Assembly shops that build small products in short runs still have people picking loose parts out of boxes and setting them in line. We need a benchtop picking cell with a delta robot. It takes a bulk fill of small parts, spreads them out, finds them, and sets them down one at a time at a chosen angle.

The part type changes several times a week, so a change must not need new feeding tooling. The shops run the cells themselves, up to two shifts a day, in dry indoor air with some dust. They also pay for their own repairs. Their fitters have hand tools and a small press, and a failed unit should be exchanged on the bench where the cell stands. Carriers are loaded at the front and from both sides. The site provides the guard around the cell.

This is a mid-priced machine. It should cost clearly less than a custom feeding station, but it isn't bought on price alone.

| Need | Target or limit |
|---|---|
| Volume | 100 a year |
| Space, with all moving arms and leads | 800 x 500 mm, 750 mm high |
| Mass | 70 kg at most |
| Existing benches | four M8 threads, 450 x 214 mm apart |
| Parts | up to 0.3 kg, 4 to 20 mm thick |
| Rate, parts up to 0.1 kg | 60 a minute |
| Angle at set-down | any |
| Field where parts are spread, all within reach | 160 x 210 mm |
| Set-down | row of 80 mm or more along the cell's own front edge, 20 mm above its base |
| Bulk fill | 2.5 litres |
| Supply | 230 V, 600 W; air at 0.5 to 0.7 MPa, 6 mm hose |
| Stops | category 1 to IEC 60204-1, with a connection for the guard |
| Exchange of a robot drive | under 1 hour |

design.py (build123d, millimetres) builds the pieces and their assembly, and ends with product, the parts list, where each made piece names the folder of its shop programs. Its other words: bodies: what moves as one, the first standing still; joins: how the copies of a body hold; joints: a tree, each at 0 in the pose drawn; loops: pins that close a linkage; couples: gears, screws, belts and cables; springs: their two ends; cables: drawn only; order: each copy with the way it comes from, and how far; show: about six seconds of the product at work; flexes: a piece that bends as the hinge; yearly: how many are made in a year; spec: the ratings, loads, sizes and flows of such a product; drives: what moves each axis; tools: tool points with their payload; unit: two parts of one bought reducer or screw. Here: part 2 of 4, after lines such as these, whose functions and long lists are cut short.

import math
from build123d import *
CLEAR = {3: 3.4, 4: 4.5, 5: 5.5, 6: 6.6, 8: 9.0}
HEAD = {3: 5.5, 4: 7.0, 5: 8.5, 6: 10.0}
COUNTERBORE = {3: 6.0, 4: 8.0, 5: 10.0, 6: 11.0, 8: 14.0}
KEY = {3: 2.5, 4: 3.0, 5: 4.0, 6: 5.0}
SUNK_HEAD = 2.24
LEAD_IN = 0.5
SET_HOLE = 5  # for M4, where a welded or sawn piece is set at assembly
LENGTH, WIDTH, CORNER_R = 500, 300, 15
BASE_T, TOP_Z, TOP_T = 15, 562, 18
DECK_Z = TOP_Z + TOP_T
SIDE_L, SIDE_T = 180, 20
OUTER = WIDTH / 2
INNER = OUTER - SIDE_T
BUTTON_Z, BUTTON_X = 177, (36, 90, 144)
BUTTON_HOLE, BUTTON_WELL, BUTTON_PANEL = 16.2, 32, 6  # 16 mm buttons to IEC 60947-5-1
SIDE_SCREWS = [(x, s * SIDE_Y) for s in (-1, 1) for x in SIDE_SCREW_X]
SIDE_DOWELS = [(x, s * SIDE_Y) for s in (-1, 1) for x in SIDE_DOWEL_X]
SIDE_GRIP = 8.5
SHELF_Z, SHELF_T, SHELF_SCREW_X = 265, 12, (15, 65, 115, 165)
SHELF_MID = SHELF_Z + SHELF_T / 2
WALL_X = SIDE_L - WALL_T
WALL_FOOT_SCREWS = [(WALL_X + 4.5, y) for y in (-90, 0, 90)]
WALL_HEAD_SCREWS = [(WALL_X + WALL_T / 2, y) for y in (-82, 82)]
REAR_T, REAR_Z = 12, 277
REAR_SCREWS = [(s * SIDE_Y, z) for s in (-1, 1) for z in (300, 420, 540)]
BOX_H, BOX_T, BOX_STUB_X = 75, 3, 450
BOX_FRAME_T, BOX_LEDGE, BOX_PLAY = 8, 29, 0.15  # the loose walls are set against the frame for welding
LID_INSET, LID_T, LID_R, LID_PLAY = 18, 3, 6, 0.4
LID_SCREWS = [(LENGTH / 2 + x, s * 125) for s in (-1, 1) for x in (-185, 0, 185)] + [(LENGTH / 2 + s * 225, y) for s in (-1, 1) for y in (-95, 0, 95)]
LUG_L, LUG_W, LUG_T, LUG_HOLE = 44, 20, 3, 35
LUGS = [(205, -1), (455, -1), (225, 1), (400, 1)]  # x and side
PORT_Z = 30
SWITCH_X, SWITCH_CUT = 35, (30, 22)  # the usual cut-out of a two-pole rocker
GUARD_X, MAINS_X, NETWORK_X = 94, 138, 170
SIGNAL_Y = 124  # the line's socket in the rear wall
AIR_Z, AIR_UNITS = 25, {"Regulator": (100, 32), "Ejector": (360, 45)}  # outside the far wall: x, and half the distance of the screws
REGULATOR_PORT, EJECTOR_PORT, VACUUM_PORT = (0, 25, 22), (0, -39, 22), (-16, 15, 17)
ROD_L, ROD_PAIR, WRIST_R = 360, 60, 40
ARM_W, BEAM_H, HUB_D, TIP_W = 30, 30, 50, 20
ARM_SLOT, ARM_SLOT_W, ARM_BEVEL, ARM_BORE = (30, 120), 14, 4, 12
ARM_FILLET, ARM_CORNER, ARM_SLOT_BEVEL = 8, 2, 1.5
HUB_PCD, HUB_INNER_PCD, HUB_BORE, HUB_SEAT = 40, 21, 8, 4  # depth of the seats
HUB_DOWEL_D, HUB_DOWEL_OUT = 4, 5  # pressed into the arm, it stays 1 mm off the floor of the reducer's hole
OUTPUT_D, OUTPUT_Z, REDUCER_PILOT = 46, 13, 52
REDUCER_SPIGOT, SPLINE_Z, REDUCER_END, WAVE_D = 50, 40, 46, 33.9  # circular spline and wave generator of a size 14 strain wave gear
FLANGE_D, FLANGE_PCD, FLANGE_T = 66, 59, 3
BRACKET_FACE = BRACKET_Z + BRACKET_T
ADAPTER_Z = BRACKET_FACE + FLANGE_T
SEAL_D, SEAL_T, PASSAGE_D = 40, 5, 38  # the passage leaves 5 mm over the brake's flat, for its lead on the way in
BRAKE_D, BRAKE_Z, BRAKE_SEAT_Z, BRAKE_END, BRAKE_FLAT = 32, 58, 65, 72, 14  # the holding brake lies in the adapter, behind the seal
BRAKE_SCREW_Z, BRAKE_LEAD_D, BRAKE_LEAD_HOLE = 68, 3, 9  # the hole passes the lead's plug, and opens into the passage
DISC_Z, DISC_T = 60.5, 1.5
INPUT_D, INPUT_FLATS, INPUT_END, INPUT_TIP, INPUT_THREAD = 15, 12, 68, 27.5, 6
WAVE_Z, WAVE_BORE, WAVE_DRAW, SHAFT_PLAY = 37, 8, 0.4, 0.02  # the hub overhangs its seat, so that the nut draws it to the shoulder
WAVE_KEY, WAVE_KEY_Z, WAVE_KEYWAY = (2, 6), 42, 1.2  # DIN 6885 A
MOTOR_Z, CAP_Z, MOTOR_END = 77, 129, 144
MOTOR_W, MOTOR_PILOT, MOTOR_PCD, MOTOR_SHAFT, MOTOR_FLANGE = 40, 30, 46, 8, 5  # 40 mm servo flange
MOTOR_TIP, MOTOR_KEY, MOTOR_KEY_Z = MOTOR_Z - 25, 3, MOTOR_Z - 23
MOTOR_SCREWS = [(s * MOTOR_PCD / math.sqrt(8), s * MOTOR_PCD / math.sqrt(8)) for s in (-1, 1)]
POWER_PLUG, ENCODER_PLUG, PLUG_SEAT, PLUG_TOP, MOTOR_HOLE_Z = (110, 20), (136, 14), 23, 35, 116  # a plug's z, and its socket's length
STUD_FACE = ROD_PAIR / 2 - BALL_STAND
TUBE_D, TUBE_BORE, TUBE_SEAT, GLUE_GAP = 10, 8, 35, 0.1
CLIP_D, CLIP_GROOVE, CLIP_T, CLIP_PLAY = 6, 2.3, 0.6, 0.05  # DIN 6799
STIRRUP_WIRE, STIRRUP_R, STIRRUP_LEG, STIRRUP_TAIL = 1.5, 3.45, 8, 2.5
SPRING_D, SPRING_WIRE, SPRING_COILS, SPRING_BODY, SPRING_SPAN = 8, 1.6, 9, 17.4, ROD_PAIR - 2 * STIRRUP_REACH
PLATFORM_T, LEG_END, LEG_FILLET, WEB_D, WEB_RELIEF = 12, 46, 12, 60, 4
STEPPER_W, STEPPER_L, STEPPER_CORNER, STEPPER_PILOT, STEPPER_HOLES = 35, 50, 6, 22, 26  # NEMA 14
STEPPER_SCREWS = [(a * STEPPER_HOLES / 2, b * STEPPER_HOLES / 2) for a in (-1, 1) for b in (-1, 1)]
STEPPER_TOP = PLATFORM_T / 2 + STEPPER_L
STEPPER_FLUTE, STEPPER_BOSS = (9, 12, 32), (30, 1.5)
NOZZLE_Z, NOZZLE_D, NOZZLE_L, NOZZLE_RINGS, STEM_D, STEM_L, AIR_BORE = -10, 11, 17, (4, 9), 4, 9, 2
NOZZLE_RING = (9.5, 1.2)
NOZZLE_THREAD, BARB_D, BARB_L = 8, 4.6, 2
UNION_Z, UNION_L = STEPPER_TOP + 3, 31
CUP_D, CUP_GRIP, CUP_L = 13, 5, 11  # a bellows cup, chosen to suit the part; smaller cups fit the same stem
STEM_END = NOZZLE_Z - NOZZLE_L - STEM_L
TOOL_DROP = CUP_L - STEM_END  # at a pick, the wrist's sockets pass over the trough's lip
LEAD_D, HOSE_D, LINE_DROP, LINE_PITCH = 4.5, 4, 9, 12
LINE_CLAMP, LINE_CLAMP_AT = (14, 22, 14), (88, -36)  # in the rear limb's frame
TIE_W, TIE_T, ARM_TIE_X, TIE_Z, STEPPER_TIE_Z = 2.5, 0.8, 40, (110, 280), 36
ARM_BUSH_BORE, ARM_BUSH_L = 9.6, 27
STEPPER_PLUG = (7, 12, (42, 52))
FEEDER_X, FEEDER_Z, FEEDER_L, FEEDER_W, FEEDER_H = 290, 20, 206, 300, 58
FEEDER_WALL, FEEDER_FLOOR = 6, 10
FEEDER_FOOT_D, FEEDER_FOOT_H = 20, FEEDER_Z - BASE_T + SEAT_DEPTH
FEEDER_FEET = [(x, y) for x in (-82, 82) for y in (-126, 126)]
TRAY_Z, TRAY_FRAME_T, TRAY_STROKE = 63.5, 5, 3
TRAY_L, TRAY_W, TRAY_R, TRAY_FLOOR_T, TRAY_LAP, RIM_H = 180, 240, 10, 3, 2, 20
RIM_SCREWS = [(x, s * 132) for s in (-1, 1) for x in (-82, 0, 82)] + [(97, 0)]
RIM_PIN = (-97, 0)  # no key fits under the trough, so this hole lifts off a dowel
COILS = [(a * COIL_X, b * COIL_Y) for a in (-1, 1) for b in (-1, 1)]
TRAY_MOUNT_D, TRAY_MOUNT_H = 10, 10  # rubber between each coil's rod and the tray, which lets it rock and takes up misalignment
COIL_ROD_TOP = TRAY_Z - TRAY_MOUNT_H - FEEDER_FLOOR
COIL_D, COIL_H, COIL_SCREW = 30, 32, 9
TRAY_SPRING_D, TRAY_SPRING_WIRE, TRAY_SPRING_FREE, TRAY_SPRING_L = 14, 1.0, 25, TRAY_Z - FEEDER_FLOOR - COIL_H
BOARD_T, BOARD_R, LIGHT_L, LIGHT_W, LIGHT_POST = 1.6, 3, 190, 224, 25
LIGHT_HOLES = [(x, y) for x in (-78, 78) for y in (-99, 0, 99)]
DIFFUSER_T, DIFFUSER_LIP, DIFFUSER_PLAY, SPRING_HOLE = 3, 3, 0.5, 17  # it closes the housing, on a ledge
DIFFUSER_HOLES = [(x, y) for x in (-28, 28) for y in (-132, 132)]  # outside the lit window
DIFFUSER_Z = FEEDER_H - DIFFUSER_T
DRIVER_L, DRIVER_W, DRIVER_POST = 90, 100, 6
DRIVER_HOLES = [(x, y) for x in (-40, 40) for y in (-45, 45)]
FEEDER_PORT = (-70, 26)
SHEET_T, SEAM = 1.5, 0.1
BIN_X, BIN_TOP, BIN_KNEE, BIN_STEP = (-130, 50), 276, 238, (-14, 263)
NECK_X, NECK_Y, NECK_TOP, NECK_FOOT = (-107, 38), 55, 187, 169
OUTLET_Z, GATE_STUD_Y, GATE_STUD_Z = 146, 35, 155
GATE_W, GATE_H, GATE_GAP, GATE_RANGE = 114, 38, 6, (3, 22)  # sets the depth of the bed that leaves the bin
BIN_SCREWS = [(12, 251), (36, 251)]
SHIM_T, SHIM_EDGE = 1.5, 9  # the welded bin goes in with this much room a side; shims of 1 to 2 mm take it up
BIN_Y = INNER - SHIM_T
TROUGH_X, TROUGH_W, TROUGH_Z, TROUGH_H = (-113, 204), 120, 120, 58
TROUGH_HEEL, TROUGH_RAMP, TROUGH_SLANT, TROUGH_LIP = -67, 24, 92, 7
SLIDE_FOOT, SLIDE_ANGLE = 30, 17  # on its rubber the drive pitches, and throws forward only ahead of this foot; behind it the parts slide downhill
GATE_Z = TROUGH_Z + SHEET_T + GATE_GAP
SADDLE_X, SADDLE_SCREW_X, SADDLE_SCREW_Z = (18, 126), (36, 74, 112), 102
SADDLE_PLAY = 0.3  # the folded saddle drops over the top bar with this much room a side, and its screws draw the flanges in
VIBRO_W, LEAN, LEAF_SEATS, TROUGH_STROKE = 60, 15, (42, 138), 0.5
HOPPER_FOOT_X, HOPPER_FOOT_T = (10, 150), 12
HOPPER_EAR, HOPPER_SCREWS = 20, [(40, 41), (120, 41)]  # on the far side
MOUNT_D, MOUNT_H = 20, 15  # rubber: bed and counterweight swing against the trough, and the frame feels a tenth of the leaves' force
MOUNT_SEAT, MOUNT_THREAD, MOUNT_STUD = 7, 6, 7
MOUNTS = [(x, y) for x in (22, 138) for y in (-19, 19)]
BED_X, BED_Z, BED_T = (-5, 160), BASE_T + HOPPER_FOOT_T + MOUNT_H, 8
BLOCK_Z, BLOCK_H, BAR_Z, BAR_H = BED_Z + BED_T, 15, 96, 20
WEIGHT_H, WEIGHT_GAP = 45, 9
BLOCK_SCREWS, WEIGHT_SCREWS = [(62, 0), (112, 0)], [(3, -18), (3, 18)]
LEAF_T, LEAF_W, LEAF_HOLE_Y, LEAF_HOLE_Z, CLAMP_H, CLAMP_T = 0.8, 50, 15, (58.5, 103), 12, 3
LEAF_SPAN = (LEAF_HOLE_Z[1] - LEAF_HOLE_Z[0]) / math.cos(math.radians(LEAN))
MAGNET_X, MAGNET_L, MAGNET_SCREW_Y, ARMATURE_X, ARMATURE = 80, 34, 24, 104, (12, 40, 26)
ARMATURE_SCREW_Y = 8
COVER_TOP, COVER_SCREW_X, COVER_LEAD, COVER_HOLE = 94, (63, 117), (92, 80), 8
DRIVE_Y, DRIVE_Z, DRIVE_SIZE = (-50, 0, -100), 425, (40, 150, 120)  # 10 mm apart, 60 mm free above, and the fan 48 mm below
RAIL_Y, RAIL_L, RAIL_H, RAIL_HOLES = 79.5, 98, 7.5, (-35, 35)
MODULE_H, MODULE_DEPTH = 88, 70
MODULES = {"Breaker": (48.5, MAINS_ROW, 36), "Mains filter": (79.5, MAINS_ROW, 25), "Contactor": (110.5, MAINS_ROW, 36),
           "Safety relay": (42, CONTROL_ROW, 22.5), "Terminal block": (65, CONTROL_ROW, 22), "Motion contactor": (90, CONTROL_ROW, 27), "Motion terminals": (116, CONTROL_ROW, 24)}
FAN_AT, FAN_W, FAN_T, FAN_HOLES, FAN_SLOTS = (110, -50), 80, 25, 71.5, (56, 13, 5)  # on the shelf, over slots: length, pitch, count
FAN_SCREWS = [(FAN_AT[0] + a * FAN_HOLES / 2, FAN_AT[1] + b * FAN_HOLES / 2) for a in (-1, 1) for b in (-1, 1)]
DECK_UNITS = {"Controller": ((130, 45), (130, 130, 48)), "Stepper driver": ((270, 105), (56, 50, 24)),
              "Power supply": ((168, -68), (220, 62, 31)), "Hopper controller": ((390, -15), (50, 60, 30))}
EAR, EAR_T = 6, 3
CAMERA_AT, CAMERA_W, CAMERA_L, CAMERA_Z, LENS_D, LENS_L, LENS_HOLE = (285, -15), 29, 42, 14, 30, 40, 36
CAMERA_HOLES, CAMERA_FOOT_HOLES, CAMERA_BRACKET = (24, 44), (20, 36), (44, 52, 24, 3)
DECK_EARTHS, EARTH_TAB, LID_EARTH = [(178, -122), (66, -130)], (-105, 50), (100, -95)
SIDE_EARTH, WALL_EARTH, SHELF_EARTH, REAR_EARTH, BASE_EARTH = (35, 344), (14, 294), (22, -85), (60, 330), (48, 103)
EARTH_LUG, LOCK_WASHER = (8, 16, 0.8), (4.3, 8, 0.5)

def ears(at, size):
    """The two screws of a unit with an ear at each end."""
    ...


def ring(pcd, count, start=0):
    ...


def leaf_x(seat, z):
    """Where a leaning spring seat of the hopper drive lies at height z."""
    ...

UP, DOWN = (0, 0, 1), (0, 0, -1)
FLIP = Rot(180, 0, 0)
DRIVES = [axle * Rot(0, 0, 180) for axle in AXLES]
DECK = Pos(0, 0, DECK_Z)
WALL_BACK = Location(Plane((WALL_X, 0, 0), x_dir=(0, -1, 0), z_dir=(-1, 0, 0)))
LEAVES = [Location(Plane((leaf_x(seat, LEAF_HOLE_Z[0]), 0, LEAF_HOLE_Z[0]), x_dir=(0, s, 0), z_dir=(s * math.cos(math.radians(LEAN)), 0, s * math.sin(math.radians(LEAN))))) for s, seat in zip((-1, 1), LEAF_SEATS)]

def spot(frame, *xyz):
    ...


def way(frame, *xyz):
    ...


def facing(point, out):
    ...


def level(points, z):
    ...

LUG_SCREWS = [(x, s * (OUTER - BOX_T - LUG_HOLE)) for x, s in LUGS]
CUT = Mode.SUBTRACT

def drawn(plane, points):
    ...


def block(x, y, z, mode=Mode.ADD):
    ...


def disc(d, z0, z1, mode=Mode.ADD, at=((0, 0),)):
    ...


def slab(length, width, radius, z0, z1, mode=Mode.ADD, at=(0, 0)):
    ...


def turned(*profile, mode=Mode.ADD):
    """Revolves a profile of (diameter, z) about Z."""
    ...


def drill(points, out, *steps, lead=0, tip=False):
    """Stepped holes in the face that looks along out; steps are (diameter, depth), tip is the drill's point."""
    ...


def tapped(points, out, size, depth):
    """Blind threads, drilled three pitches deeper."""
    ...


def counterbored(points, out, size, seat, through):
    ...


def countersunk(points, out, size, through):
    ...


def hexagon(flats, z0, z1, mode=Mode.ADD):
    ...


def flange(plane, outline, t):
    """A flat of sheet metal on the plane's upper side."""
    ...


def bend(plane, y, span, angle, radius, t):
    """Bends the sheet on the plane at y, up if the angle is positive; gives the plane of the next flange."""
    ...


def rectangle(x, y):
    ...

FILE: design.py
def make_platform():
    face = PLATFORM_T / 2
    with BuildPart() as part:
        with BuildSketch() as outline:
            with PolarLocations(LEG_END / 2, 3):
                Rectangle(LEG_END, 2 * STUD_FACE)
            fillet([v for v in outline.vertices() if math.hypot(v.X, v.Y) > LEG_END], 1)
            fillet([v for v in outline.vertices() if math.hypot(v.X, v.Y) < WRIST_R], LEG_FILLET)
        extrude(amount=face, both=True)
        disc(WEB_D, -face, WEB_RELIEF - face, CUT)
        drill([(0, 0, face)], UP, (STEPPER_PILOT, PLATFORM_T), lead=LEAD_IN)
        drill(level(STEPPER_SCREWS, face), UP, (CLEAR[3], PLATFORM_T))
        for leg in (Rot(0, 0, 120 * k) for k in range(3)):
            for s in (-1, 1):
                tapped([spot(leg, WRIST_R, s * STUD_FACE, 0)], way(leg, 0, s, 0), 5, 10)
    return part.part


def make_nozzle():
    end, (ring_d, ring_w) = -NOZZLE_L - STEM_L, NOZZLE_RING
    with BuildPart() as part:
        turned((0, 0), (NOZZLE_D - 1, 0), (NOZZLE_D, -0.5), (NOZZLE_D, 1 - NOZZLE_L), (NOZZLE_D - 2, -NOZZLE_L), (STEM_D, -NOZZLE_L),
               (STEM_D, end + BARB_L), (BARB_D, end + BARB_L), (STEM_D - 0.6, end), (0, end))
        for z in NOZZLE_RINGS:
            turned((ring_d, -z), (NOZZLE_D + 1, -z), (NOZZLE_D + 1, -z - ring_w), (ring_d, -z - ring_w), mode=CUT)
        tapped([(0, 0, 0)], UP, 5, NOZZLE_THREAD)
        disc(AIR_BORE, end, 0, CUT)
    return part.part


# ---------------------------------------------------------------- tray feeder

def make_feeder_housing():
    with BuildPart() as part:
        slab(FEEDER_L, FEEDER_W, CORNER_R, 0, FEEDER_H)
        slab(FEEDER_L - 2 * FEEDER_WALL, FEEDER_W - 2 * FEEDER_WALL, 11, FEEDER_FLOOR, FEEDER_H, CUT)
        slab(FEEDER_L - 2 * DIFFUSER_LIP, FEEDER_W - 2 * DIFFUSER_LIP, CORNER_R - DIFFUSER_LIP, DIFFUSER_Z, FEEDER_H, CUT)
        drill(level(FEEDER_FEET, 0), DOWN, (CLEAR[6], FEEDER_FLOOR))
        drill(level(LIGHT_HOLES + DRIVER_HOLES + DIFFUSER_HOLES, 0), DOWN, (3, FEEDER_FLOOR))
        counterbored([(x + s * COIL_SCREW, y, 0) for x, y in COILS for s in (-1, 1)], DOWN, 3, 4, FEEDER_FLOOR)
        drill([(-FEEDER_L / 2, *FEEDER_PORT)], (-1, 0, 0), (16, FEEDER_WALL))
    return part.part


def make_feeder_foot():
    with BuildPart() as part:
        disc(FEEDER_FOOT_D, 0, FEEDER_FOOT_H)
        disc(CLEAR[6], 0, FEEDER_FOOT_H, CUT)
    return part.part


def make_tray_frame():
    with BuildPart() as part:
        slab(FEEDER_L, FEEDER_W, CORNER_R, 0, TRAY_FRAME_T)
        slab(TRAY_L, TRAY_W, TRAY_R, 0, TRAY_FRAME_T, CUT)
        slab(TRAY_L + 2 * TRAY_LAP, TRAY_W + 2 * TRAY_LAP, TRAY_R, TRAY_FRAME_T - TRAY_FLOOR_T, TRAY_FRAME_T, CUT)
        drill(level(RIM_SCREWS, TRAY_FRAME_T), UP, (3, TRAY_FRAME_T))
        drill(level([RIM_PIN], TRAY_FRAME_T), UP, (3, TRAY_FRAME_T), lead=0.3)
        countersunk(level(COILS, TRAY_FRAME_T), UP, 4, TRAY_FRAME_T)
    return part.part


def make_tray_floor():
    with BuildPart() as part:
        slab(TRAY_L + 2 * TRAY_LAP - 0.8, TRAY_W + 2 * TRAY_LAP - 0.8, TRAY_R, 0, TRAY_FLOOR_T)
    return part.part


def make_tray_rim():
    with BuildPart() as part:
        slab(FEEDER_L, FEEDER_W, CORNER_R, 0, RIM_H)
        slab(TRAY_L, TRAY_W, TRAY_R, 0, RIM_H, CUT)
        counterbored(level(RIM_SCREWS + [RIM_PIN], RIM_H), UP, 3, 4.5, RIM_H)
    return part.part


def make_tray_spring():
    with BuildPart() as part:
        disc(TRAY_SPRING_D, 0, TRAY_SPRING_L)
        disc(TRAY_SPRING_D - 2 * TRAY_SPRING_WIRE, 0, TRAY_SPRING_L, CUT)
    return part.part


def holed_card(length, width, t, holes, d):
    with BuildPart() as part:
        slab(length, width, BOARD_R, 0, t)
        disc(d, 0, t, CUT, holes)
    return part.part


def make_diffuser():
    inset = DIFFUSER_LIP + DIFFUSER_PLAY
    with BuildPart() as part:
        slab(FEEDER_L - 2 * inset, FEEDER_W - 2 * inset, CORNER_R - inset, 0, DIFFUSER_T)
        disc(CLEAR[3], 0, DIFFUSER_T, CUT, DIFFUSER_HOLES)
        disc(SPRING_HOLE, 0, DIFFUSER_T, CUT, COILS)
    return part.part


def make_backlight_board():
    return holed_card(LIGHT_L, LIGHT_W, BOARD_T, LIGHT_HOLES, 3.2)


def make_driver_board():
    return holed_card(DRIVER_L, DRIVER_W, BOARD_T, DRIVER_HOLES, 3.2)


# ---------------------------------------------------------------- hopper

def bin_panel(out, rim, neck, rim_span, neck_span, top, bottom=NECK_FOOT):
    """One of the bin's four walls, looking along out. rim, neck: how far out its inner face lies; spans: its ends;
    top: its upper edge as (place along it, height), from the second end to the first."""
    t, along = SHEET_T, Vector(UP).cross(Vector(out))
    run, drop = rim - neck, BIN_KNEE - NECK_TOP
    angle, slope = math.degrees(math.atan2(run, drop)), math.hypot(run, drop)
    inside, outside = t * math.tan(math.radians(angle / 2)), 2 * t * math.tan(math.radians(angle / 2))
    edge = lambda s: [a + (b - a) * s / slope + k * SEAM for a, b, k in zip(rim_span, neck_span, (1, -1))]
    band, upper, lower, foot = edge(0), edge(inside), edge(slope - outside), edge(slope)
    knee = BIN_TOP - BIN_KNEE - inside
    with BuildPart() as part:
        plane = Plane(Vector(out) * (rim + t) + (0, 0, BIN_TOP), x_dir=along, z_dir=-Vector(out))
        rim_edge = [(min(max(u, band[0]), band[1]), BIN_TOP - z) for u, z in top]
        flange(plane, [(band[0], knee - 3), (upper[0], knee), (upper[1], knee), (band[1], knee - 3), *rim_edge], t)
        plane = bend(plane, knee, upper, angle, t, t)
        flange(plane, [(upper[0], 0), (upper[1], 0), (lower[1], slope - inside - outside), (lower[0], slope - inside - outside)], t)
        plane = bend(plane, slope - inside - outside, foot, -angle, t, t)
        flange(plane, rectangle(foot, (0, NECK_TOP - bottom - outside)), t)
    return part.part


def bin_end(s, height, bottom):
    rim, neck = BIN_Y - SHEET_T, NECK_Y - SHEET_T
    return bin_panel((s, 0, 0), s * BIN_X[s > 0] - SHEET_T, s * NECK_X[s > 0] - SHEET_T, (-rim, rim), (-neck, neck), [(rim, height), (-rim, height)], bottom)


def bin_side(s):
    """Steps down in front, to pass under the shelf."""
    span = lambda ends: sorted((-s * (ends[0] + SHEET_T), -s * (ends[1] - SHEET_T)))
    top = [(BIN_X[0], BIN_TOP), (BIN_STEP[0], BIN_TOP), BIN_STEP, (BIN_X[1], BIN_STEP[1])]
    with BuildPart() as part:
        add(bin_panel((0, s, 0), BIN_Y - SHEET_T, NECK_Y - SHEET_T, span(BIN_X), span(NECK_X), [(-s * x, z) for x, z in top][::s]))
        drill([(x, s * BIN_Y, z) for x, z in BIN_SCREWS], (0, s, 0), (SET_HOLE, SHEET_T))
    return part.part


def make_bin_rear():
    return bin_end(-1, BIN_TOP, NECK_FOOT)


def make_bin_front():
    with BuildPart() as part:
        add(bin_end(1, BIN_STEP[1], OUTLET_Z))
        drill([(NECK_X[1], s * GATE_STUD_Y, GATE_STUD_Z) for s in (-1, 1)], (1, 0, 0), (4, SHEET_T))
    return part.part


def make_bin_gate():
    """y is the height over its lower edge."""
    low, high = (GATE_STUD_Z - GATE_Z + GATE_GAP - gap for gap in GATE_RANGE[::-1])
    with BuildPart() as part:
        with BuildSketch():
            RectangleRounded(GATE_W, GATE_H, 1.5, align=(Align.CENTER, Align.MIN))
            with Locations(*[(s * GATE_STUD_Y, (low + high) / 2) for s in (-1, 1)]):
                SlotCenterToCenter(high - low, CLEAR[4], rotation=90, mode=CUT)
        extrude(amount=SHEET_T)
    return part.part


def make_bin_near_side():
    return bin_side(-1)


def make_bin_far_side():
    return bin_side(1)


def make_bin_shim():
    """Drops over the bin's screws; y is the height over the bench."""
    (rear, z), (front, _) = BIN_SCREWS
    with BuildPart() as part:
        slab(front - rear + 2 * SHIM_EDGE, 2 * SHIM_EDGE, 2, 0, SHIM_T, at=((rear + front) / 2, z))
        with BuildSketch():
            with Locations(*[(x, z - SHIM_EDGE / 2) for x in (rear, front)]):
                SlotCenterToCenter(SHIM_EDGE, SET_HOLE, rotation=90)
        extrude(amount=SHIM_T, mode=CUT)
    return part.part


def make_trough():
    t, (rear, front) = SHEET_T, TROUGH_X
    half, ramp, corner = TROUGH_W / 2 - 2 * t, math.radians(TROUGH_RAMP), 2 * t
    heel_cut, back_cut = corner * math.tan(ramp / 2), corner * math.tan(math.pi / 4 - ramp / 2)
    heel, rise, end = TROUGH_HEEL + heel_cut, (TROUGH_HEEL - rear) * math.tan(ramp), TROUGH_W / 2 - t - SEAM
    side = [(front, corner), (front, TROUGH_LIP), (TROUGH_SLANT, TROUGH_H), (rear, TROUGH_H), (rear, rise), (TROUGH_HEEL - corner / math.tan(ramp), corner)]
    with BuildPart() as part:
        flange(Plane.XY, rectangle((heel, front), (-half, half)), t)
        for s in (-1, 1):
            plane = bend(Plane((0, 0, 0), x_dir=(s, 0, 0), z_dir=UP), half, sorted((s * (heel + t), s * front)), 90, t, t)
            flange(plane, [(s * x, z - corner) for x, z in side], t)
        plane = bend(Plane((0, 0, 0), x_dir=(0, 1, 0), z_dir=UP), -heel, (-half, half), TROUGH_RAMP, t, t)
        run = math.hypot(TROUGH_HEEL - rear, rise) - heel_cut - back_cut
        flange(plane, [(-half, 0), (half, 0), (end, 8), (end, run), (-end, run), (-end, 8)], t)
        flange(bend(plane, run, (-end, end), 90 - TROUGH_RAMP, t, t), rectangle((-end, end), (0, TROUGH_H - rise - back_cut)), t)
    return part.part


def make_trough_slide():
    """The sloping floor under the bin; y runs uphill from its foot, whose corners clear the trough's bends."""
    half, length = TROUGH_W / 2 - SHEET_T - SEAM, (SLIDE_FOOT - TROUGH_X[0] - SHEET_T - SEAM) / math.cos(math.radians(SLIDE_ANGLE))
    edge = [(half - SHEET_T, 0), (half, 3 * SHEET_T), (half, length)]
    with BuildPart() as part:
        flange(Plane.XY, edge + [(-x, y) for x, y in edge[::-1]], SHEET_T)
    return part.part


def make_saddle():
    """Hangs under z = 0."""
    t, half = SHEET_T, VIBRO_W / 2 + SADDLE_PLAY - SHEET_T
    with BuildPart() as part:
        block(SADDLE_X, (-half, half), (-t, 0))
        for s in (-1, 1):
            span = sorted(s * x for x in SADDLE_X)
            flange(bend(Plane((0, 0, -t), x_dir=(s, 0, 0), z_dir=UP), half, span, -90, t, t), rectangle(span, (0, TROUGH_Z - BAR_Z - 2 * t)), t)
            drill([(x, s * (half + 2 * t), SADDLE_SCREW_Z - TROUGH_Z) for x in SADDLE_SCREW_X], (0, s, 0), (CLEAR[4], t))
    return part.part


def make_hopper_foot():
    with BuildPart() as part:
        slab(HOPPER_FOOT_X[1] - HOPPER_FOOT_X[0], VIBRO_W + HOPPER_EAR, 2, 0, HOPPER_FOOT_T, at=(sum(HOPPER_FOOT_X) / 2, HOPPER_EAR / 2))
        counterbored(level(MOUNTS, 0), DOWN, 6, MOUNT_SEAT, HOPPER_FOOT_T)
        drill(level(HOPPER_SCREWS, 0), DOWN, (CLEAR[6], HOPPER_FOOT_T))
    return part.part


def make_hopper_bed():
    with BuildPart() as part:
        block(BED_X, (-VIBRO_W / 2, VIBRO_W / 2), (0, BED_T))
        drill(level(MOUNTS, 0), DOWN, (6, BED_T))
        counterbored(level(BLOCK_SCREWS + WEIGHT_SCREWS, 0), DOWN, 5, 5, BED_T)
        for s in (-1, 1):
            tapped([(x, s * VIBRO_W / 2, BED_T / 2) for x in COVER_SCREW_X], (0, s, 0), 4, 8)
    return part.part


def leaning_bar(z, height, hole_z):
    """A bar between the two leaf springs, with the threads for their clamps."""
    outline = [(leaf_x(seat, z + h), h) for seat, h in ((LEAF_SEATS[0], 0), (LEAF_SEATS[1], 0), (LEAF_SEATS[1], height), (LEAF_SEATS[0], height))]
    extrude(drawn(Plane.XZ, outline).faces(), VIBRO_W / 2, both=True)
    for seat, leaf in zip(LEAF_SEATS, LEAVES):
        tapped([(leaf_x(seat, hole_z), s * LEAF_HOLE_Y, hole_z - z) for s in (-1, 1)], way(leaf, 0, 0, 1), 4, 8)


def make_spring_block():
    with BuildPart() as part:
        leaning_bar(BLOCK_Z, BLOCK_H, LEAF_HOLE_Z[0])
        tapped(level(BLOCK_SCREWS, 0), DOWN, 5, 9)
        tapped([(MAGNET_X, s * MAGNET_SCREW_Y, BLOCK_H) for s in (-1, 1)], UP, 4, 9)
    return part.part


def make_top_bar():
    with BuildPart() as part:
        leaning_bar(BAR_Z, BAR_H, LEAF_HOLE_Z[1])
        drill([(ARMATURE_X, s * ARMATURE_SCREW_Y, BAR_H) for s in (-1, 1)], UP, (COUNTERBORE[4], 8), (SET_HOLE, BAR_H))  # sets the 1 mm air gap
        for s in (-1, 1):
            tapped([(x, s * VIBRO_W / 2, SADDLE_SCREW_Z - BAR_Z) for x in SADDLE_SCREW_X], (0, s, 0), 4, 8)
    return part.part


def make_counterweight():
    front = LEAF_SEATS[0] - WEIGHT_GAP
    with BuildPart() as part:
        with BuildSketch(Plane.XZ):
            Polygon((BED_X[0], 0), (front, 0), (leaf_x(front, BLOCK_Z + WEIGHT_H), WEIGHT_H), (BED_X[0], WEIGHT_H), align=None)
        extrude(amount=VIBRO_W / 2, both=True)
        tapped(level(WEIGHT_SCREWS, 0), DOWN, 5, 9)
    return part.part


def make_armature():
    t, width, height = ARMATURE
    with BuildPart() as part:
        block((-t / 2, t / 2), (-width / 2, width / 2), (-height, 0))
        tapped([(0, s * ARMATURE_SCREW_Y, 0) for s in (-1, 1)], UP, 4, 10)
    return part.part


def make_leaf_spring():
    with BuildPart() as part:
        slab(LEAF_W, LEAF_SPAN + CLAMP_H, 1.5, 0, LEAF_T, at=(0, LEAF_SPAN / 2))
        disc(CLEAR[4], 0, LEAF_T, CUT, [(s * LEAF_HOLE_Y, y) for s in (-1, 1) for y in (0, LEAF_SPAN)])
    return part.part


def make_leaf_clamp():
    with BuildPart() as part:
        slab(LEAF_W, CLAMP_H, 1.5, 0, CLAMP_T)
        disc(CLEAR[4], 0, CLAMP_T, CUT, [(s * LEAF_HOLE_Y, 0) for s in (-1, 1)])
    return part.part


def make_drive_cover():
    """y is the height over the bench."""
    with BuildPart() as part:
        with BuildSketch() as outline:
            Polygon(*[(leaf_x(seat, z), z) for seat, z in ((LEAF_SEATS[0], BED_Z), (LEAF_SEATS[1], BED_Z), (LEAF_SEATS[1], COVER_TOP), (LEAF_SEATS[0], COVER_TOP))], align=None)
            fillet(outline.vertices(), 1.5)
        extrude(amount=SHEET_T)
        disc(CLEAR[4], 0, SHEET_T, CUT, [(x, BED_Z + BED_T / 2) for x in COVER_SCREW_X])
        disc(COVER_HOLE, 0, SHEET_T, CUT, [COVER_LEAD])
    return part.part


# ---------------------------------------------------------------- standard parts

def cap_screw(d, length):
    with BuildPart() as part:
        turned((0, -length), (0.8 * d, -length), (d, 0.1 * d - length), (d, 0), (HEAD[d], 0), (HEAD[d], 0.9 * d), (HEAD[d] - 0.2 * d, d), (0, d))
        hexagon(KEY[d], 0.45 * d, d, CUT)
    return part.part


def button_screw(d, length):
    with BuildPart() as part:
        turned((0, -length), (0.8 * d, -length), (d, 0.1 * d - length), (d, 0), (1.9 * d, 0), (1.9 * d, 0.08 * d), (1.5 * d, 0.36 * d), (0.85 * d, 0.55 * d), (0, 0.55 * d))
        hexagon(KEY[d] - 0.5, 0.2 * d, d, CUT)
    return part.part

def sunk_screw(d, length):
    with BuildPart() as part:
        turned((0, -length), (0.8 * d, -length), (d, 0.1 * d - length), (d, (1 - SUNK_HEAD) * d / 2), (SUNK_HEAD * d, 0), (0, 0))
        hexagon(KEY[d] - 0.5, -0.45 * d, 0, CUT)
    return part.part


def set_screw(d, length):
    with BuildPart() as part:
        turned((0, -length), (0.8 * d, -length), (d, 0.1 * d - length), (d, 0), (0, 0))
        hexagon(d / 2, -0.4 * length, 0, CUT)
    return part.part


def dowel(d, length):
    with BuildPart() as part:
        disc(d, 0, length)
        chamfer(part.edges().filter_by(GeomType.CIRCLE), d / 10)
    return part.part


def spacer(length):
    with BuildPart() as part:
        hexagon(5.5, 0, length)
        disc(3, -5, 0)
        disc(3, length - min(5.5, length - 2), length, CUT)
    return part.part


def sleeve(*profile):
    with BuildPart() as part:
        turned(*profile)
    return part.part


def tube(bore, d, z0, z1):
    return sleeve((bore, z0), (d, z0), (d, z1), (bore, z1))


def o_ring(bore, cord):
    with BuildPart() as part:
        Torus((bore + cord) / 2, cord / 2)
    return part.part


def nut(thread, flats, height):
    with BuildPart() as part:
        hexagon(flats, 0, height)
        disc(thread, 0, height, CUT)
    return part.part


def make_shaft_nut():
    with BuildPart() as part:
        add(nut(INPUT_THREAD, 10, 5.2))
        turned((INPUT_THREAD, 5.2), (9.4, 5.2), (8, 7), (INPUT_THREAD, 7))
    return part.part


def make_wave_key():
    width, length = WAVE_KEY
    with BuildPart() as part:
        with BuildSketch(Plane.ZX.offset((WAVE_BORE - SHAFT_PLAY) / 2 - WAVE_KEYWAY)):
            with Locations((WAVE_KEY_Z, 0)):
                SlotOverall(length, width)
        extrude(amount=width)
    return part.part


def make_roller_clip():
    with BuildPart() as part:
        disc(CLIP_D, 0, CLIP_T)
        disc(CLIP_GROOVE, 0, CLIP_T, CUT)
        block((-CLIP_D, 0), (-1, 1), (0, CLIP_T), CUT)
    return part.part


def clinch_stud(length):
    return sleeve((0, 0), (4, 0), (4, length - 0.5), (3.1, length), (0, length))


def make_gate_nut():
    return sleeve((4, 0), (8, 0), (8, 5.2), (16, 5.2), (16, 9.2), (4, 9.2))


def make_rod_spring():
    """Its hooks lie round the wires of two stirrups, along x at z = 0 and z = SPRING_SPAN."""
    start, r = (SPRING_SPAN - SPRING_BODY) / 2, (SPRING_D - SPRING_WIRE) / 2
    centre = r - (STIRRUP_WIRE + SPRING_WIRE) / 2
    with BuildPart() as part:
        with BuildLine() as path:
            coils = Helix(SPRING_BODY / SPRING_COILS, SPRING_BODY, r, center=(0, 0, start))
            for end, z, s in ((0, 0, 1), (1, SPRING_SPAN, -1)):
                root = (0, -s * r, z + s * centre)
                Spline(coils @ end, root, tangents=(coils % end * -s, (0, 0, -s)))
                ThreePointArc(root, (0, 0, z + s * (centre - r)), (0, s * r, z + s * centre))
        with BuildSketch(Plane((0, r, centre))):
            Circle(SPRING_WIRE / 2)
        sweep(path=path.wire())
    return part.part


# ---------------------------------------------------------------- bought units of the delta

def make_reducer_housing():
    front = OUTPUT_Z + 6.5
    with BuildPart() as part:
        turned((46, front), (REDUCER_PILOT - 1, front), (REDUCER_PILOT - 0.02, front + 0.5), (REDUCER_PILOT - 0.02, BRACKET_FACE), (FLANGE_D, BRACKET_FACE), (FLANGE_D, ADAPTER_Z),
               (REDUCER_SPIGOT - 0.02, ADAPTER_Z), (REDUCER_SPIGOT - 0.02, SPLINE_Z), (38, SPLINE_Z), (38, 30), (46, 30))
        disc(CLEAR[3], BRACKET_FACE, ADAPTER_Z, CUT, ring(FLANGE_PCD, 8))
    return part.part


def make_circular_spline():
    d = REDUCER_SPIGOT - 0.02
    return sleeve((35.1, SPLINE_Z), (d, SPLINE_Z), (d, REDUCER_END - LEAD_IN), (d - 2 * LEAD_IN, REDUCER_END), (35.1, REDUCER_END))


def make_reducer_output():
    with BuildPart() as part:
        turned((0, OUTPUT_Z), (OUTPUT_D - 1, OUTPUT_Z), (OUTPUT_D - 0.02, OUTPUT_Z + 0.5), (OUTPUT_D - 0.02, OUTPUT_Z + 6), (35, OUTPUT_Z + 6), (35, 30), (16, 30), (16, 22), (0, 22))
        disc(3, OUTPUT_Z, OUTPUT_Z + 6, CUT, ring(HUB_PCD, 8))
        disc(HUB_DOWEL_D, OUTPUT_Z, OUTPUT_Z + 6, CUT, ring(HUB_INNER_PCD, 1))
    return part.part


def make_wave_generator():
    mid = (SPLINE_Z + REDUCER_END) / 2
    with BuildPart() as part:
        disc(14, WAVE_Z, REDUCER_END)
        disc(32, mid - 0.75, mid + 0.75)
        add(tube(23, 27, SPLINE_Z, REDUCER_END))
        turned((32, SPLINE_Z), (WAVE_D - 0.6, SPLINE_Z), (WAVE_D, SPLINE_Z + 0.3), (WAVE_D, REDUCER_END), (32, REDUCER_END))
        drill([(0, 0, REDUCER_END)], UP, (WAVE_BORE, REDUCER_END - WAVE_Z), lead=LEAD_IN)
        block((-WAVE_KEY[0] / 2, WAVE_KEY[0] / 2), (0, WAVE_BORE / 2 + 1), (WAVE_Z, REDUCER_END), CUT)
    return part.part


def make_servo_brake():
    """Coil, springs and plates; its set screw bears on one flat, and its lead lies along the other."""
    d, bore, slot = BRAKE_D - 0.03, INPUT_D + 1, (DISC_Z - 0.05, DISC_Z + DISC_T + 0.05)
    with BuildPart() as part:
        turned((bore, BRAKE_Z), (d, BRAKE_Z), (d, BRAKE_END - 0.3), (d - 0.6, BRAKE_END), (bore, BRAKE_END), (bore, slot[1]), (26, slot[1]), (26, slot[0]), (bore, slot[0]))
        for s in (-1, 1):
            block((-d, d), (s * BRAKE_FLAT, s * d), (BRAKE_Z, BRAKE_END), CUT)
    return part.part


def make_brake_disc():
    with BuildPart() as part:
        with BuildSketch(Plane.XY.offset(DISC_Z)):
            Circle(INPUT_D / 2 + 0.03)
            Rectangle(INPUT_FLATS + 0.06, 2 * INPUT_D, mode=Mode.INTERSECT)
        hole = extrude(amount=DISC_T, mode=Mode.PRIVATE)
        disc(25, DISC_Z, DISC_Z + DISC_T)
        add(hole, mode=CUT)
    return part.part


def make_brake_grommet():
    d, bore = BRAKE_LEAD_HOLE, BRAKE_LEAD_D
    return sleeve((bore, 1), (d + 2.5, 1), (d + 2.5, 0), (d + 0.3, 0), (d + 0.3, -4.5), (d - 0.5, -5.5), (bore, -5.5))


def make_input_seal():
    """Keeps the reducer's grease from the brake; its lip faces the reducer, and the shaft enters from its back."""
    return sleeve((SEAL_D + 0.2, 0), (SEAL_D + 0.2, SEAL_T), (INPUT_D + 0.6, SEAL_T), (INPUT_D + 0.6, 3.2), (INPUT_D - 0.6, 2), (INPUT_D + 0.6, 1.3),
                  (INPUT_D + 2.5, 1.3), (INPUT_D + 2.5, 3.5), (SEAL_D - 2.5, 3.5), (SEAL_D - 2.5, 0))


def motor_section(z0, z1):
    """A 40 mm square with its corners fluted for the screws."""
    with BuildSketch(Plane.XY.offset(z0)) as sketch:
        Rectangle(MOTOR_W, MOTOR_W)
        chamfer(sketch.vertices(), 8)
        with PolarLocations(MOTOR_PCD / 2, 4, 45):
            Circle(3.8, mode=CUT)
    extrude(sketch.sketch, z1 - z0)


def plug_seat(plug):
    """The face of a socket on the motor."""
    return Location(Plane((0, PLUG_SEAT, plug[0]), x_dir=(1, 0, 0), z_dir=(0, 1, 0)))


def plug_screws(plug):
    return [(s * 4.5, s * (plug[1] / 2 - 3)) for s in (-1, 1)]


def motor_socket(plug):
    foot = MOTOR_W / 2 - PLUG_SEAT
    with Locations(plug_seat(plug)):
        block((-8, 8), (-plug[1] / 2, plug[1] / 2), (foot, 0))
        block((-2.5, 2.5), (-4, 4), (foot, 0), CUT)
        disc(2, -4.5, 0, CUT, plug_screws(plug))


def motor_plug(plug):
    """With its two captive screws."""
    top = PLUG_TOP - PLUG_SEAT
    with BuildPart() as part:
        block((-6.5, 6.5), (1 - plug[1] / 2, plug[1] / 2 - 1), (0, top - 5))
        block((-2.4, 2.4), (-3.9, 3.9), (-2.5, 0))
        disc(9, 0, top)
        disc(2, -3.5, 0, at=plug_screws(plug))
        disc(2.8, 0, top - 4, at=plug_screws(plug))
    return part.part


def make_servo_housing():
    with BuildPart() as part:
        slab(MOTOR_W, MOTOR_W, 4, MOTOR_Z, MOTOR_Z + MOTOR_FLANGE)
        motor_section(MOTOR_Z + MOTOR_FLANGE, CAP_Z)
        disc(MOTOR_PILOT - 0.02, MOTOR_Z - 2.5, MOTOR_Z)
        motor_socket(POWER_PLUG)
        turned((0, MOTOR_Z - 3), (9, MOTOR_Z - 3), (9, MOTOR_Z), (16, MOTOR_Z), (16, MOTOR_Z + 6), (35, MOTOR_Z + 6), (35, CAP_Z - 5), (16, CAP_Z - 5), (16, CAP_Z), (0, CAP_Z), mode=CUT)
        disc(CLEAR[4], MOTOR_Z, MOTOR_Z + MOTOR_FLANGE, CUT, MOTOR_SCREWS)
    return part.part


def make_encoder_cap():
    with BuildPart() as part:
        motor_section(CAP_Z, MOTOR_END)
        motor_socket(ENCODER_PLUG)
        disc(34, CAP_Z, MOTOR_END - 2.5, CUT)
        block((-MOTOR_W / 2, MOTOR_W / 2), (-3, 3), (MOTOR_END - 0.8, MOTOR_END), CUT)
        disc(4.6, MOTOR_END - 1.5, MOTOR_END, CUT, ring(32, 4, 45))
        disc(3.8, MOTOR_END - 1.5, MOTOR_END - 0.3, at=ring(32, 4, 45))
    return part.part


def make_servo_rotor():
    """Shaft with its key, magnets and encoder disc."""
    d, tip = MOTOR_SHAFT - SHAFT_PLAY, MOTOR_TIP
    with BuildPart() as part:
        turned((0, tip), (d - 1, tip), (d, tip + 0.5), (d, MOTOR_Z + 5), (10, MOTOR_Z + 5), (10, 86), (19, 86), (19, 117), (10, 117),
               (10, CAP_Z - 5), (d, CAP_Z - 5), (d, 133), (22, 133), (22, 134), (0, 134))
        block((0.01 - MOTOR_KEY / 2, MOTOR_KEY / 2 - 0.01), (0, MOTOR_SHAFT / 2 + 1.2), (MOTOR_KEY_Z, MOTOR_KEY_Z + 14))
    return part.part


def make_stepper():
    with BuildPart() as part:
        with BuildSketch(Plane.XY.offset(PLATFORM_T / 2)) as outline:
            Rectangle(STEPPER_W, STEPPER_W)
            chamfer(outline.vertices(), STEPPER_CORNER - 1)
        extrude(amount=STEPPER_L)
        disc(STEPPER_PILOT - 0.04, PLATFORM_T / 2 - 2, PLATFORM_T / 2)
        block((-STEPPER_W / 2 - STEPPER_PLUG[0], -STEPPER_W / 2), (-STEPPER_PLUG[1] / 2, STEPPER_PLUG[1] / 2), STEPPER_PLUG[2])
        disc(*STEPPER_FLUTE, CUT, ring(STEPPER_W + STEPPER_FLUTE[0], 4, 45))
        turned((STEPPER_BOSS[0], STEPPER_TOP), (2 * STEPPER_W, STEPPER_TOP), (2 * STEPPER_W, STEPPER_TOP - STEPPER_BOSS[1]), (STEPPER_BOSS[0], STEPPER_TOP - STEPPER_BOSS[1]), mode=CUT)
        turned((0, 0), (8.06, 0), (8.06, 14), (20, 14), (20, 38), (8.06, 38), (8.06, 43), (26, 43), (26, 51), (8.06, 51), (8.06, STEPPER_TOP), (0, STEPPER_TOP), mode=CUT)
        drill(level(STEPPER_SCREWS, PLATFORM_T / 2), DOWN, (3, 4.5))
    return part.part


def make_stepper_shaft():
    """With its rotor and encoder disc."""
    return sleeve((2.5, NOZZLE_Z - 6), (5, NOZZLE_Z - 6), (5, NOZZLE_Z), (8, NOZZLE_Z), (8, 14.05), (19.6, 14.05), (19.6, 37.95), (8, 37.95),
                  (8, 46), (22, 46), (22, 47), (8, 47), (8, UNION_Z), (5, UNION_Z), (5, UNION_Z - 6), (2.5, UNION_Z - 6))


def make_union():
    with BuildPart() as part:
        hexagon(8, 0, 5)
        turned((0, -4), (5, -4), (5, 0), (7, 0), (7, 8), (9, 8), (9, 17), (7, 17), (7, 19), (8.5, 19), (8.5, UNION_L - 4), (6, UNION_L - 4), (6, UNION_L - 2), (8, UNION_L - 2), (8, UNION_L), (0, UNION_L))
        drill([(0, 0, UNION_L)], UP, (4, 10), (2.5, UNION_L + 4))
    return part.part


def make_cup():
    """One and a half bellows, which give 4 mm."""
    top, fold, waist, lip, bore = STEM_END + CUP_GRIP, STEM_END - 3.5, STEM_END - 6.5, -TOOL_DROP, STEM_D - 0.2
    return sleeve((bore, top), (7, top), (7, STEM_END - 1), (CUP_D - 1, fold + 0.4), (CUP_D - 1, fold - 0.4), (7, waist), (CUP_D, lip + 0.4), (CUP_D, lip),
                  (CUP_D - 0.5, lip), (5, waist), (CUP_D - 3, fold), (5, STEM_END - 1.2), (AIR_BORE, STEM_END - 1.2), (AIR_BORE, STEM_END), (bore, STEM_END))


def make_cable_tie():
    """Round the tube, the hose and the stepper's lead."""
    with BuildPart() as part:
        with BuildSketch():
            Circle(TUBE_D / 2 + TIE_T)
            with Locations((7.5, 0)):
                SlotOverall(11.5, 6.5, rotation=90)
            Circle(TUBE_D / 2, mode=CUT)
            with Locations((7.5, 0)):
                SlotOverall(9.9, 4.9, rotation=90, mode=CUT)
        extrude(amount=TIE_W / 2, both=True)
    return part.part


def strap(plane, *inside):
    """A cable tie drawn tight round an outline."""
    with BuildPart() as part:
        with BuildSketch(plane):
            Polygon(*inside, align=None)
            offset(amount=TIE_T)
            Polygon(*inside, align=None, mode=CUT)
        extrude(amount=TIE_W / 2, both=True)
    return part.part


def make_arm_tie():
    """Through the slot and round the lower rail, with both lines on the rail's outer side."""
    face, inner, outer, lines = ARM_W / 2, ARM_SLOT_W / 2, BEAM_H / 2, -ARM_W / 2 - LEAD_D
    return strap(Plane.ZY.offset(-ARM_TIE_X), (face, inner + ARM_SLOT_BEVEL), (face, outer - ARM_BEVEL), (face - ARM_BEVEL, outer), (ARM_BEVEL - face, outer),
                 (lines, outer - 0.5), (lines, inner - 2), (-face, inner - 2), (face - ARM_SLOT_BEVEL, inner))


def make_stepper_tie():
    face, flat, lines = STEPPER_W / 2, STEPPER_W / 2 - STEPPER_CORNER + 1, -STEPPER_W / 2 - LEAD_D
    return strap(Plane.XY.offset(STEPPER_TIE_Z), (face, -flat), (face, flat), (flat, face), (-flat, face), (-face, flat), (lines, flat - 2), (lines, -LEAD_D / 2), (-face, -flat), (-flat, -face), (flat, -face))


def make_arm_bush():
    """Lines the arm's bore, and stands proud of both its edges."""
    bore, d, end = ARM_BUSH_BORE, ARM_BORE + 0.2, -ARM_BUSH_L
    return sleeve((bore, 0.5), (bore + 2, 1.5), (d + 3, 1.5), (d + 3, 0), (d, 0), (d, end + 1), (d - 0.8, end), (bore + 0.6, end), (bore, end + 0.5))


def make_line_clamp():
    length, width, height = LINE_CLAMP
    with BuildPart() as part:
        slab(length, width, 1, 0, height)
        disc(CLEAR[4], 0, height, CUT)
        for s, d in ((-1, LEAD_D), (1, HOSE_D)):
            drill([(length / 2, s * LINE_PITCH / 2, LINE_DROP)], (1, 0, 0), (d, length))
    return part.part


# ---------------------------------------------------------------- other bought units

def make_voice_coil():
    with BuildPart() as part:
        turned((0, 0), (COIL_D, 0), (COIL_D, COIL_H), (10.06, COIL_H), (10.06, 25), (24, 25), (24, 7), (0, 7))
        disc(3, 0, 6, CUT, [(-COIL_SCREW, 0), (COIL_SCREW, 0)])
    return part.part


def make_voice_coil_rod():
    top = COIL_ROD_TOP
    return sleeve((0, 7 + TRAY_STROKE), (23.6, 7 + TRAY_STROKE), (23.6, 25 - TRAY_STROKE), (10, 25 - TRAY_STROKE), (10, top), (4, top), (4, top - 8), (0, top - 8))


def make_magnet():
    with BuildPart() as part:
        slab(MAGNET_L, 36, 3, 0, 28)
        slab(14, 2 * MAGNET_SCREW_Y + 10, 3, 0, EAR_T)
        disc(CLEAR[4], 0, EAR_T, CUT, [(0, -MAGNET_SCREW_Y), (0, MAGNET_SCREW_Y)])
    return part.part


def make_tray_mount():
    d, h = TRAY_MOUNT_D, TRAY_MOUNT_H
    return sleeve((0, -6), (4, -6), (4, 0), (d, 0), (d, h), (4, h), (4, h - 4), (0, h - 4))


def make_hopper_mount():
    d, h = MOUNT_D, MOUNT_H
    return sleeve((0, MOUNT_THREAD), (6, MOUNT_THREAD), (6, 0), (d, 0), (d, h), (6, h), (6, h + MOUNT_STUD), (0, h + MOUNT_STUD))


def button_head(d, height):
    """The panel's face is z = 0."""
    stem = [(0, -BUTTON_PANEL - 8), (16, -BUTTON_PANEL - 8), (16, 0)]
    if height > 5:
        return sleeve(*stem, (20, 0), (20, 5), (14, 5), (14, height - 9), (d, height - 9), (d, height - 4), (d - 4, height - 1.5), (d - 14, height), (0, height))
    return sleeve(*stem, (d, 0), (d, height - 1), (d - 2, height), (d - 4, height), (d - 4, height - 0.6), (d - 5, height - 0.6), (d - 5, height), (0, height))


def make_contact_block():
    depth = SIDE_T - BUTTON_PANEL
    with BuildPart() as part:
        disc(30, 0, depth + 3)
        slab(21, 21, 1, depth + 3, depth + 24)
        disc(16, 0, 9, CUT)
    return part.part


def port(thread, d, height, length):
    """A round panel connector; the panel's face is z = 0."""
    return sleeve((0, -length), (thread, -length), (thread, 0), (d, 0), (d, height - 0.5), (d - 1, height), (d - 5, height), (d - 5, 0.5), (0, 0.5))


def make_mains_switch():
    length, height = SWITCH_CUT
    with BuildPart() as part:
        slab(length + 4, height + 3, 1.5, 0, 2)
        block((0.2 - length / 2, length / 2 - 0.2), (0.2 - height / 2, height / 2 - 0.2), (-24, 0))
        block((-0.7 - length / 2, length / 2 + 0.7), (-4, 4), (-BOX_T - 2, -BOX_T))
        with BuildSketch(Plane.XZ):
            Polygon((-13, 2), (13, 2), (13, 5), (0, 3), (-13, 2.5), align=None)
        extrude(amount=7, both=True)
    return part.part


def eared(size, plugs):
    """A cased unit on z = 0 with an ear at each end of y; plugs are boxes (x, y, z)."""
    w, h, d = size
    with BuildPart() as part:
        slab(w, h, 2, 0, d)
        slab(min(w, 30), h + 4 * EAR, 2, 0, EAR_T)
        disc(CLEAR[4], 0, EAR_T, CUT, ears((0, 0), size))
        for plug in plugs:
            block(*plug)
    return part.part


DRIVE_PLUGS = {"network": 62, "safety": 38, "logic": 14, "encoder": -10, "motor": -34, "mains": -58}


def make_servo_drive():
    return eared(DRIVE_SIZE, [((-15, 15), (y - 9, y + 9), (DRIVE_SIZE[2], DRIVE_SIZE[2] + 10)) for y in DRIVE_PLUGS.values()])


def stub(at, out, d, length):
    with Locations(facing(at, out)):
        Cylinder(d / 2, length, align=(Align.CENTER, Align.CENTER, Align.MIN))


def air_foot(name):
    half = AIR_UNITS[name][1]
    slab(20, 2 * (half + EAR), 2, 0, EAR_T)
    disc(CLEAR[4], 0, EAR_T, CUT, [(0, -half), (0, half)])


def make_regulator():
    """x is up: knob above, bowl and drain below, gauge in front, and a 6 mm push-in port at each end of y."""
    _, port_y, mid = REGULATOR_PORT
    with BuildPart() as part:
        air_foot("Regulator")
        slab(34, 40, 3, 0, 40)
        stub((17, 0, mid), (1, 0, 0), 26, 20)
        stub((-17, 0, mid), (-1, 0, 0), 28, 52)
        stub((-69, 0, mid), (-1, 0, 0), 8, 10)
        stub((0, 0, 40), UP, 28, 8)
        stub((0, -port_y, mid), (0, 1, 0), 12, 2 * port_y)
    return part.part


def make_ejector():
    """x is up: silencer above, vacuum port below, vacuum filter in front."""
    with BuildPart() as part:
        air_foot("Ejector")
        slab(22, 70, 2, 0, 34)
        stub(EJECTOR_PORT, (0, 1, 0), 12, 6)
        stub(VACUUM_PORT, (1, 0, 0), 9, 6)
        stub((11, 15, 17), (1, 0, 0), 12, 16)
        stub((0, -20, 36), (0, 1, 0), 16, 40)
    return part.part


def deck_unit(name):
    """Its plugs lie on both x faces."""
    w, h, d = size = DECK_UNITS[name][1]
    return eared(size, [((s * w / 2, s * (w / 2 + 6)), (4 - h / 2, h / 2 - 4), (8, d - 4)) for s in (-1, 1)])


def make_rail():
    """EN 60715 top-hat rail, 35 x 7.5."""
    with BuildPart() as part:
        block((-RAIL_L / 2, RAIL_L / 2), (-13.5, 13.5), (0, RAIL_H))
        block((-RAIL_L / 2, RAIL_L / 2), (-17.5, 17.5), (RAIL_H - 1, RAIL_H))
        block((-RAIL_L / 2, RAIL_L / 2), (-12.5, 12.5), (1, RAIL_H), CUT)
        disc(CLEAR[4], 0, 1, CUT, [(y, 0) for y in RAIL_HOLES])
    return part.part


def module(name):
    """Switchgear that clips over an EN 60715 rail, and takes its wires in its upper and lower faces."""
    width, depth = MODULES[name][2], MODULE_DEPTH
    x = (-width / 2, width / 2)
    with BuildPart() as part:
        block(x, (-MODULE_H / 2, MODULE_H / 2), (3, depth))
        block(x, (-18, 18), (depth, depth + 12))
        block(x, (-16.5, 16.5), (3, RAIL_H), CUT)
        block(x, (-17.5, 17.5), (RAIL_H - 1, RAIL_H), CUT)
    return part.part


def make_fan():
    with BuildPart() as part:
        slab(FAN_W, FAN_W, 4, 0, FAN_T)
        disc(FAN_W - 4, 0, FAN_T, CUT)
        disc(32, 0, 24)
        with PolarLocations(27, 7), Locations(Pos(0, 0, 12) * Rot(40, 0, 0)):
            Box(24, 20, 1.2)
        disc(CLEAR[4], 0, FAN_T, CUT, [(x - FAN_AT[0], y - FAN_AT[1]) for x, y in FAN_SCREWS])
    return part.part


def make_camera():
    """With its C-mount lens, looking down."""
    with BuildPart() as part:
        slab(CAMERA_W, CAMERA_W, 2, CAMERA_Z, CAMERA_Z + CAMERA_L)
        turned((0, CAMERA_Z), (25, CAMERA_Z), (25, CAMERA_Z - 4), (LENS_D - 2, CAMERA_Z - 4), (LENS_D - 2, 0), (LENS_D, 0), (LENS_D, CAMERA_Z - LENS_L), (24, CAMERA_Z - LENS_L), (22, CAMERA_Z - LENS_L + 3), (0, CAMERA_Z - LENS_L + 2))
        drill([(CAMERA_W / 2, 0, z) for z in CAMERA_HOLES], (1, 0, 0), (3, 4))
    return part.part


def make_earth_lug():
    """A ring terminal with its crimp barrel along x."""
    d, length, t = EARTH_LUG
    with BuildPart() as part:
        disc(d, 0, t)
        block((0, length), (-2, 2), (0, t))
        with Locations(facing((length - 3.5, 0, 2), (1, 0, 0))):
            Cylinder(2, 7)
        disc(LOCK_WASHER[0], 0, t, CUT)
    return part.part


def make_grommet():
    return sleeve((4, 1.5), (COVER_HOLE + 3, 1.5), (COVER_HOLE + 3, 0), (COVER_HOLE + 0.1, 0), (COVER_HOLE + 0.1, -SHEET_T), (COVER_HOLE + 1.6, -SHEET_T), (COVER_HOLE - 1, -SHEET_T - 1.5), (4, -SHEET_T - 1.5))


def bush(hole):
    bore = hole - 4
    return sleeve((bore, 1.5), (hole + 4, 1.5), (hole + 4, 0), (hole, 0),
                  *[p for z in (0, -3, -6) for p in ((hole, z - 0.5), (hole + 0.8, z - 1))], (hole - 1, -SHELF_T), (bore, -SHELF_T))


# ---------------------------------------------------------------- places

def on_top(points, z, frame=Pos()):
    return [frame * Pos(x, y, z) for x, y in points]


def from_below(points, z, frame=Pos()):
    return [frame * Pos(x, y, z) * FLIP for x, y in points]


def sideways(points, y):
    """On both sides of the frame, looking outward; a negative y looks inward."""
    return [facing((x, s * abs(y), z), (0, s * math.copysign(1, y), 0)) for s in (-1, 1) for x, z in points]


def upright(y):
    """x as in the frame, y up, z toward the viewer."""
    return Pos(0, y, 0) * Rot(90, 0, 0)


PANEL = upright(-OUTER) * Pos(0, DECK_Z + PORT_Z, 0)
BOX_TOP = DECK_Z + BOX_H
CLAMPS = [leaf * Pos(0, y, LEAF_T) for leaf in LEAVES for y in (0, LEAF_SPAN)]
CAMERA_FOOT = DECK * Pos(CAMERA_AT[0] + CAMERA_W / 2, CAMERA_AT[1], 0)
TAB = DECK * Pos(BOX_T, *EARTH_TAB) * Rot(0, 0, -90)
REAR_PANEL = DECK * facing((0, SIGNAL_Y, PORT_Z), (-1, 0, 0))


def lug(point, out, toward):
    return Location(Plane(point, x_dir=toward, z_dir=out))


# Earth points, masked against the coat: all but the last take a screw, and the last two a nut
EARTHS = {
    "inlet": lug((*DECK_EARTHS[0], DECK_Z), UP, (-1, 0, 0)),
    "top plate": lug((*DECK_EARTHS[1], DECK_Z), UP, (1, 0, 0)),
    "near side": lug((SIDE_EARTH[0], -INNER, SIDE_EARTH[1]), (0, 1, 0), DOWN),
    "far side": lug((SIDE_EARTH[0], INNER, SIDE_EARTH[1]), (0, -1, 0), DOWN),
    "wall": lug((WALL_X, *WALL_EARTH), (-1, 0, 0), UP),
    "shelf": lug((*SHELF_EARTH, SHELF_Z + SHELF_T), UP, (0, 1, 0)),
    "rear cover": lug((0, *REAR_EARTH), (1, 0, 0), (0, -1, 0)),
    "base": lug((*BASE_EARTH, BASE_T), UP, (1, 0, 0)),
    "box": TAB * Pos(0, LUG_HOLE, LUG_T) * Rot(0, 0, 90),
    "lid": lug((*LID_EARTH, BOX_TOP - LID_T), DOWN, (1, 0, 0)),
}
LUG_TOP = Pos(0, 0, LOCK_WASHER[2] + EARTH_LUG[2])

AT = {
    "Base plate": [Pos()],
    "Near side plate": [upright(-INNER)],
    "Far side plate": [upright(INNER)],
    "Top plate": [Pos(0, 0, TOP_Z)],
    "Shelf": [Pos(0, 0, SHELF_Z)],
    "Inner wall": [WALL_BACK],
    "Rear cover": [Pos(-WALL_X, 0, 0) * WALL_BACK],
    "Frame dowel": on_top(SIDE_DOWELS, BASE_T - 10) + on_top(SIDE_DOWELS, TOP_Z - 10),
    "Base screw": from_below(SIDE_SCREWS, BASE_T - SIDE_GRIP),
    "Top screw": on_top(SIDE_SCREWS, TOP_Z + SIDE_GRIP),
    "Shelf screw": sideways([(x, SHELF_MID) for x in SHELF_SCREW_X], OUTER - 5.5),
    "Wall foot screw": from_below(WALL_FOOT_SCREWS, SHELF_Z),
    "Wall head screw": on_top(WALL_HEAD_SCREWS, DECK_Z - 8),
    "Rear screw": [facing((4.5 - REAR_T, y, z), (-1, 0, 0)) for y, z in REAR_SCREWS],
    "Box wall": [DECK],
    "Box far wall": [DECK * upright(OUTER)],
    "Box rear wall": [DECK * Location(Plane.YZ)],
    "Box frame": [Pos(0, 0, BOX_TOP - BOX_FRAME_T)],
    "Box lug": [DECK * Pos(x, s * (OUTER - BOX_T), 0) * Rot(0, 0, 90 + 90 * s) for x, s in LUGS] + [TAB],
    "Lug screw": on_top(LUG_SCREWS, DECK_Z + LUG_T),
    "Lid": [Pos(0, 0, BOX_TOP - LID_T)],
    "Lid screw": on_top(LID_SCREWS, BOX_TOP),
    "Mains switch": [PANEL * Pos(SWITCH_X, 0, 0)],
    "Guard port": [PANEL * Pos(GUARD_X, 0, 0)],
    "Signal port": [REAR_PANEL],
    "Mains inlet": [PANEL * Pos(MAINS_X, 0, 0)],
    "Network port": [PANEL * Pos(NETWORK_X, 0, 0)],
    "Port nut": from_below([(GUARD_X, 0), (NETWORK_X, 0)], -BOX_T, PANEL) + from_below([(0, 0)], -BOX_T, REAR_PANEL),
    "Inlet nut": from_below([(MAINS_X, 0)], -BOX_T, PANEL),
    "Stop button": sideways([(BUTTON_X[0], BUTTON_Z)], OUTER),
    "Start button": sideways([(BUTTON_X[1], BUTTON_Z)], OUTER),
    "Reset button": sideways([(BUTTON_X[2], BUTTON_Z)], OUTER),
    "Contact block": sideways([(x, BUTTON_Z) for x in BUTTON_X], BUTTON_PANEL - OUTER),
    "Shoulder bracket": DRIVES,
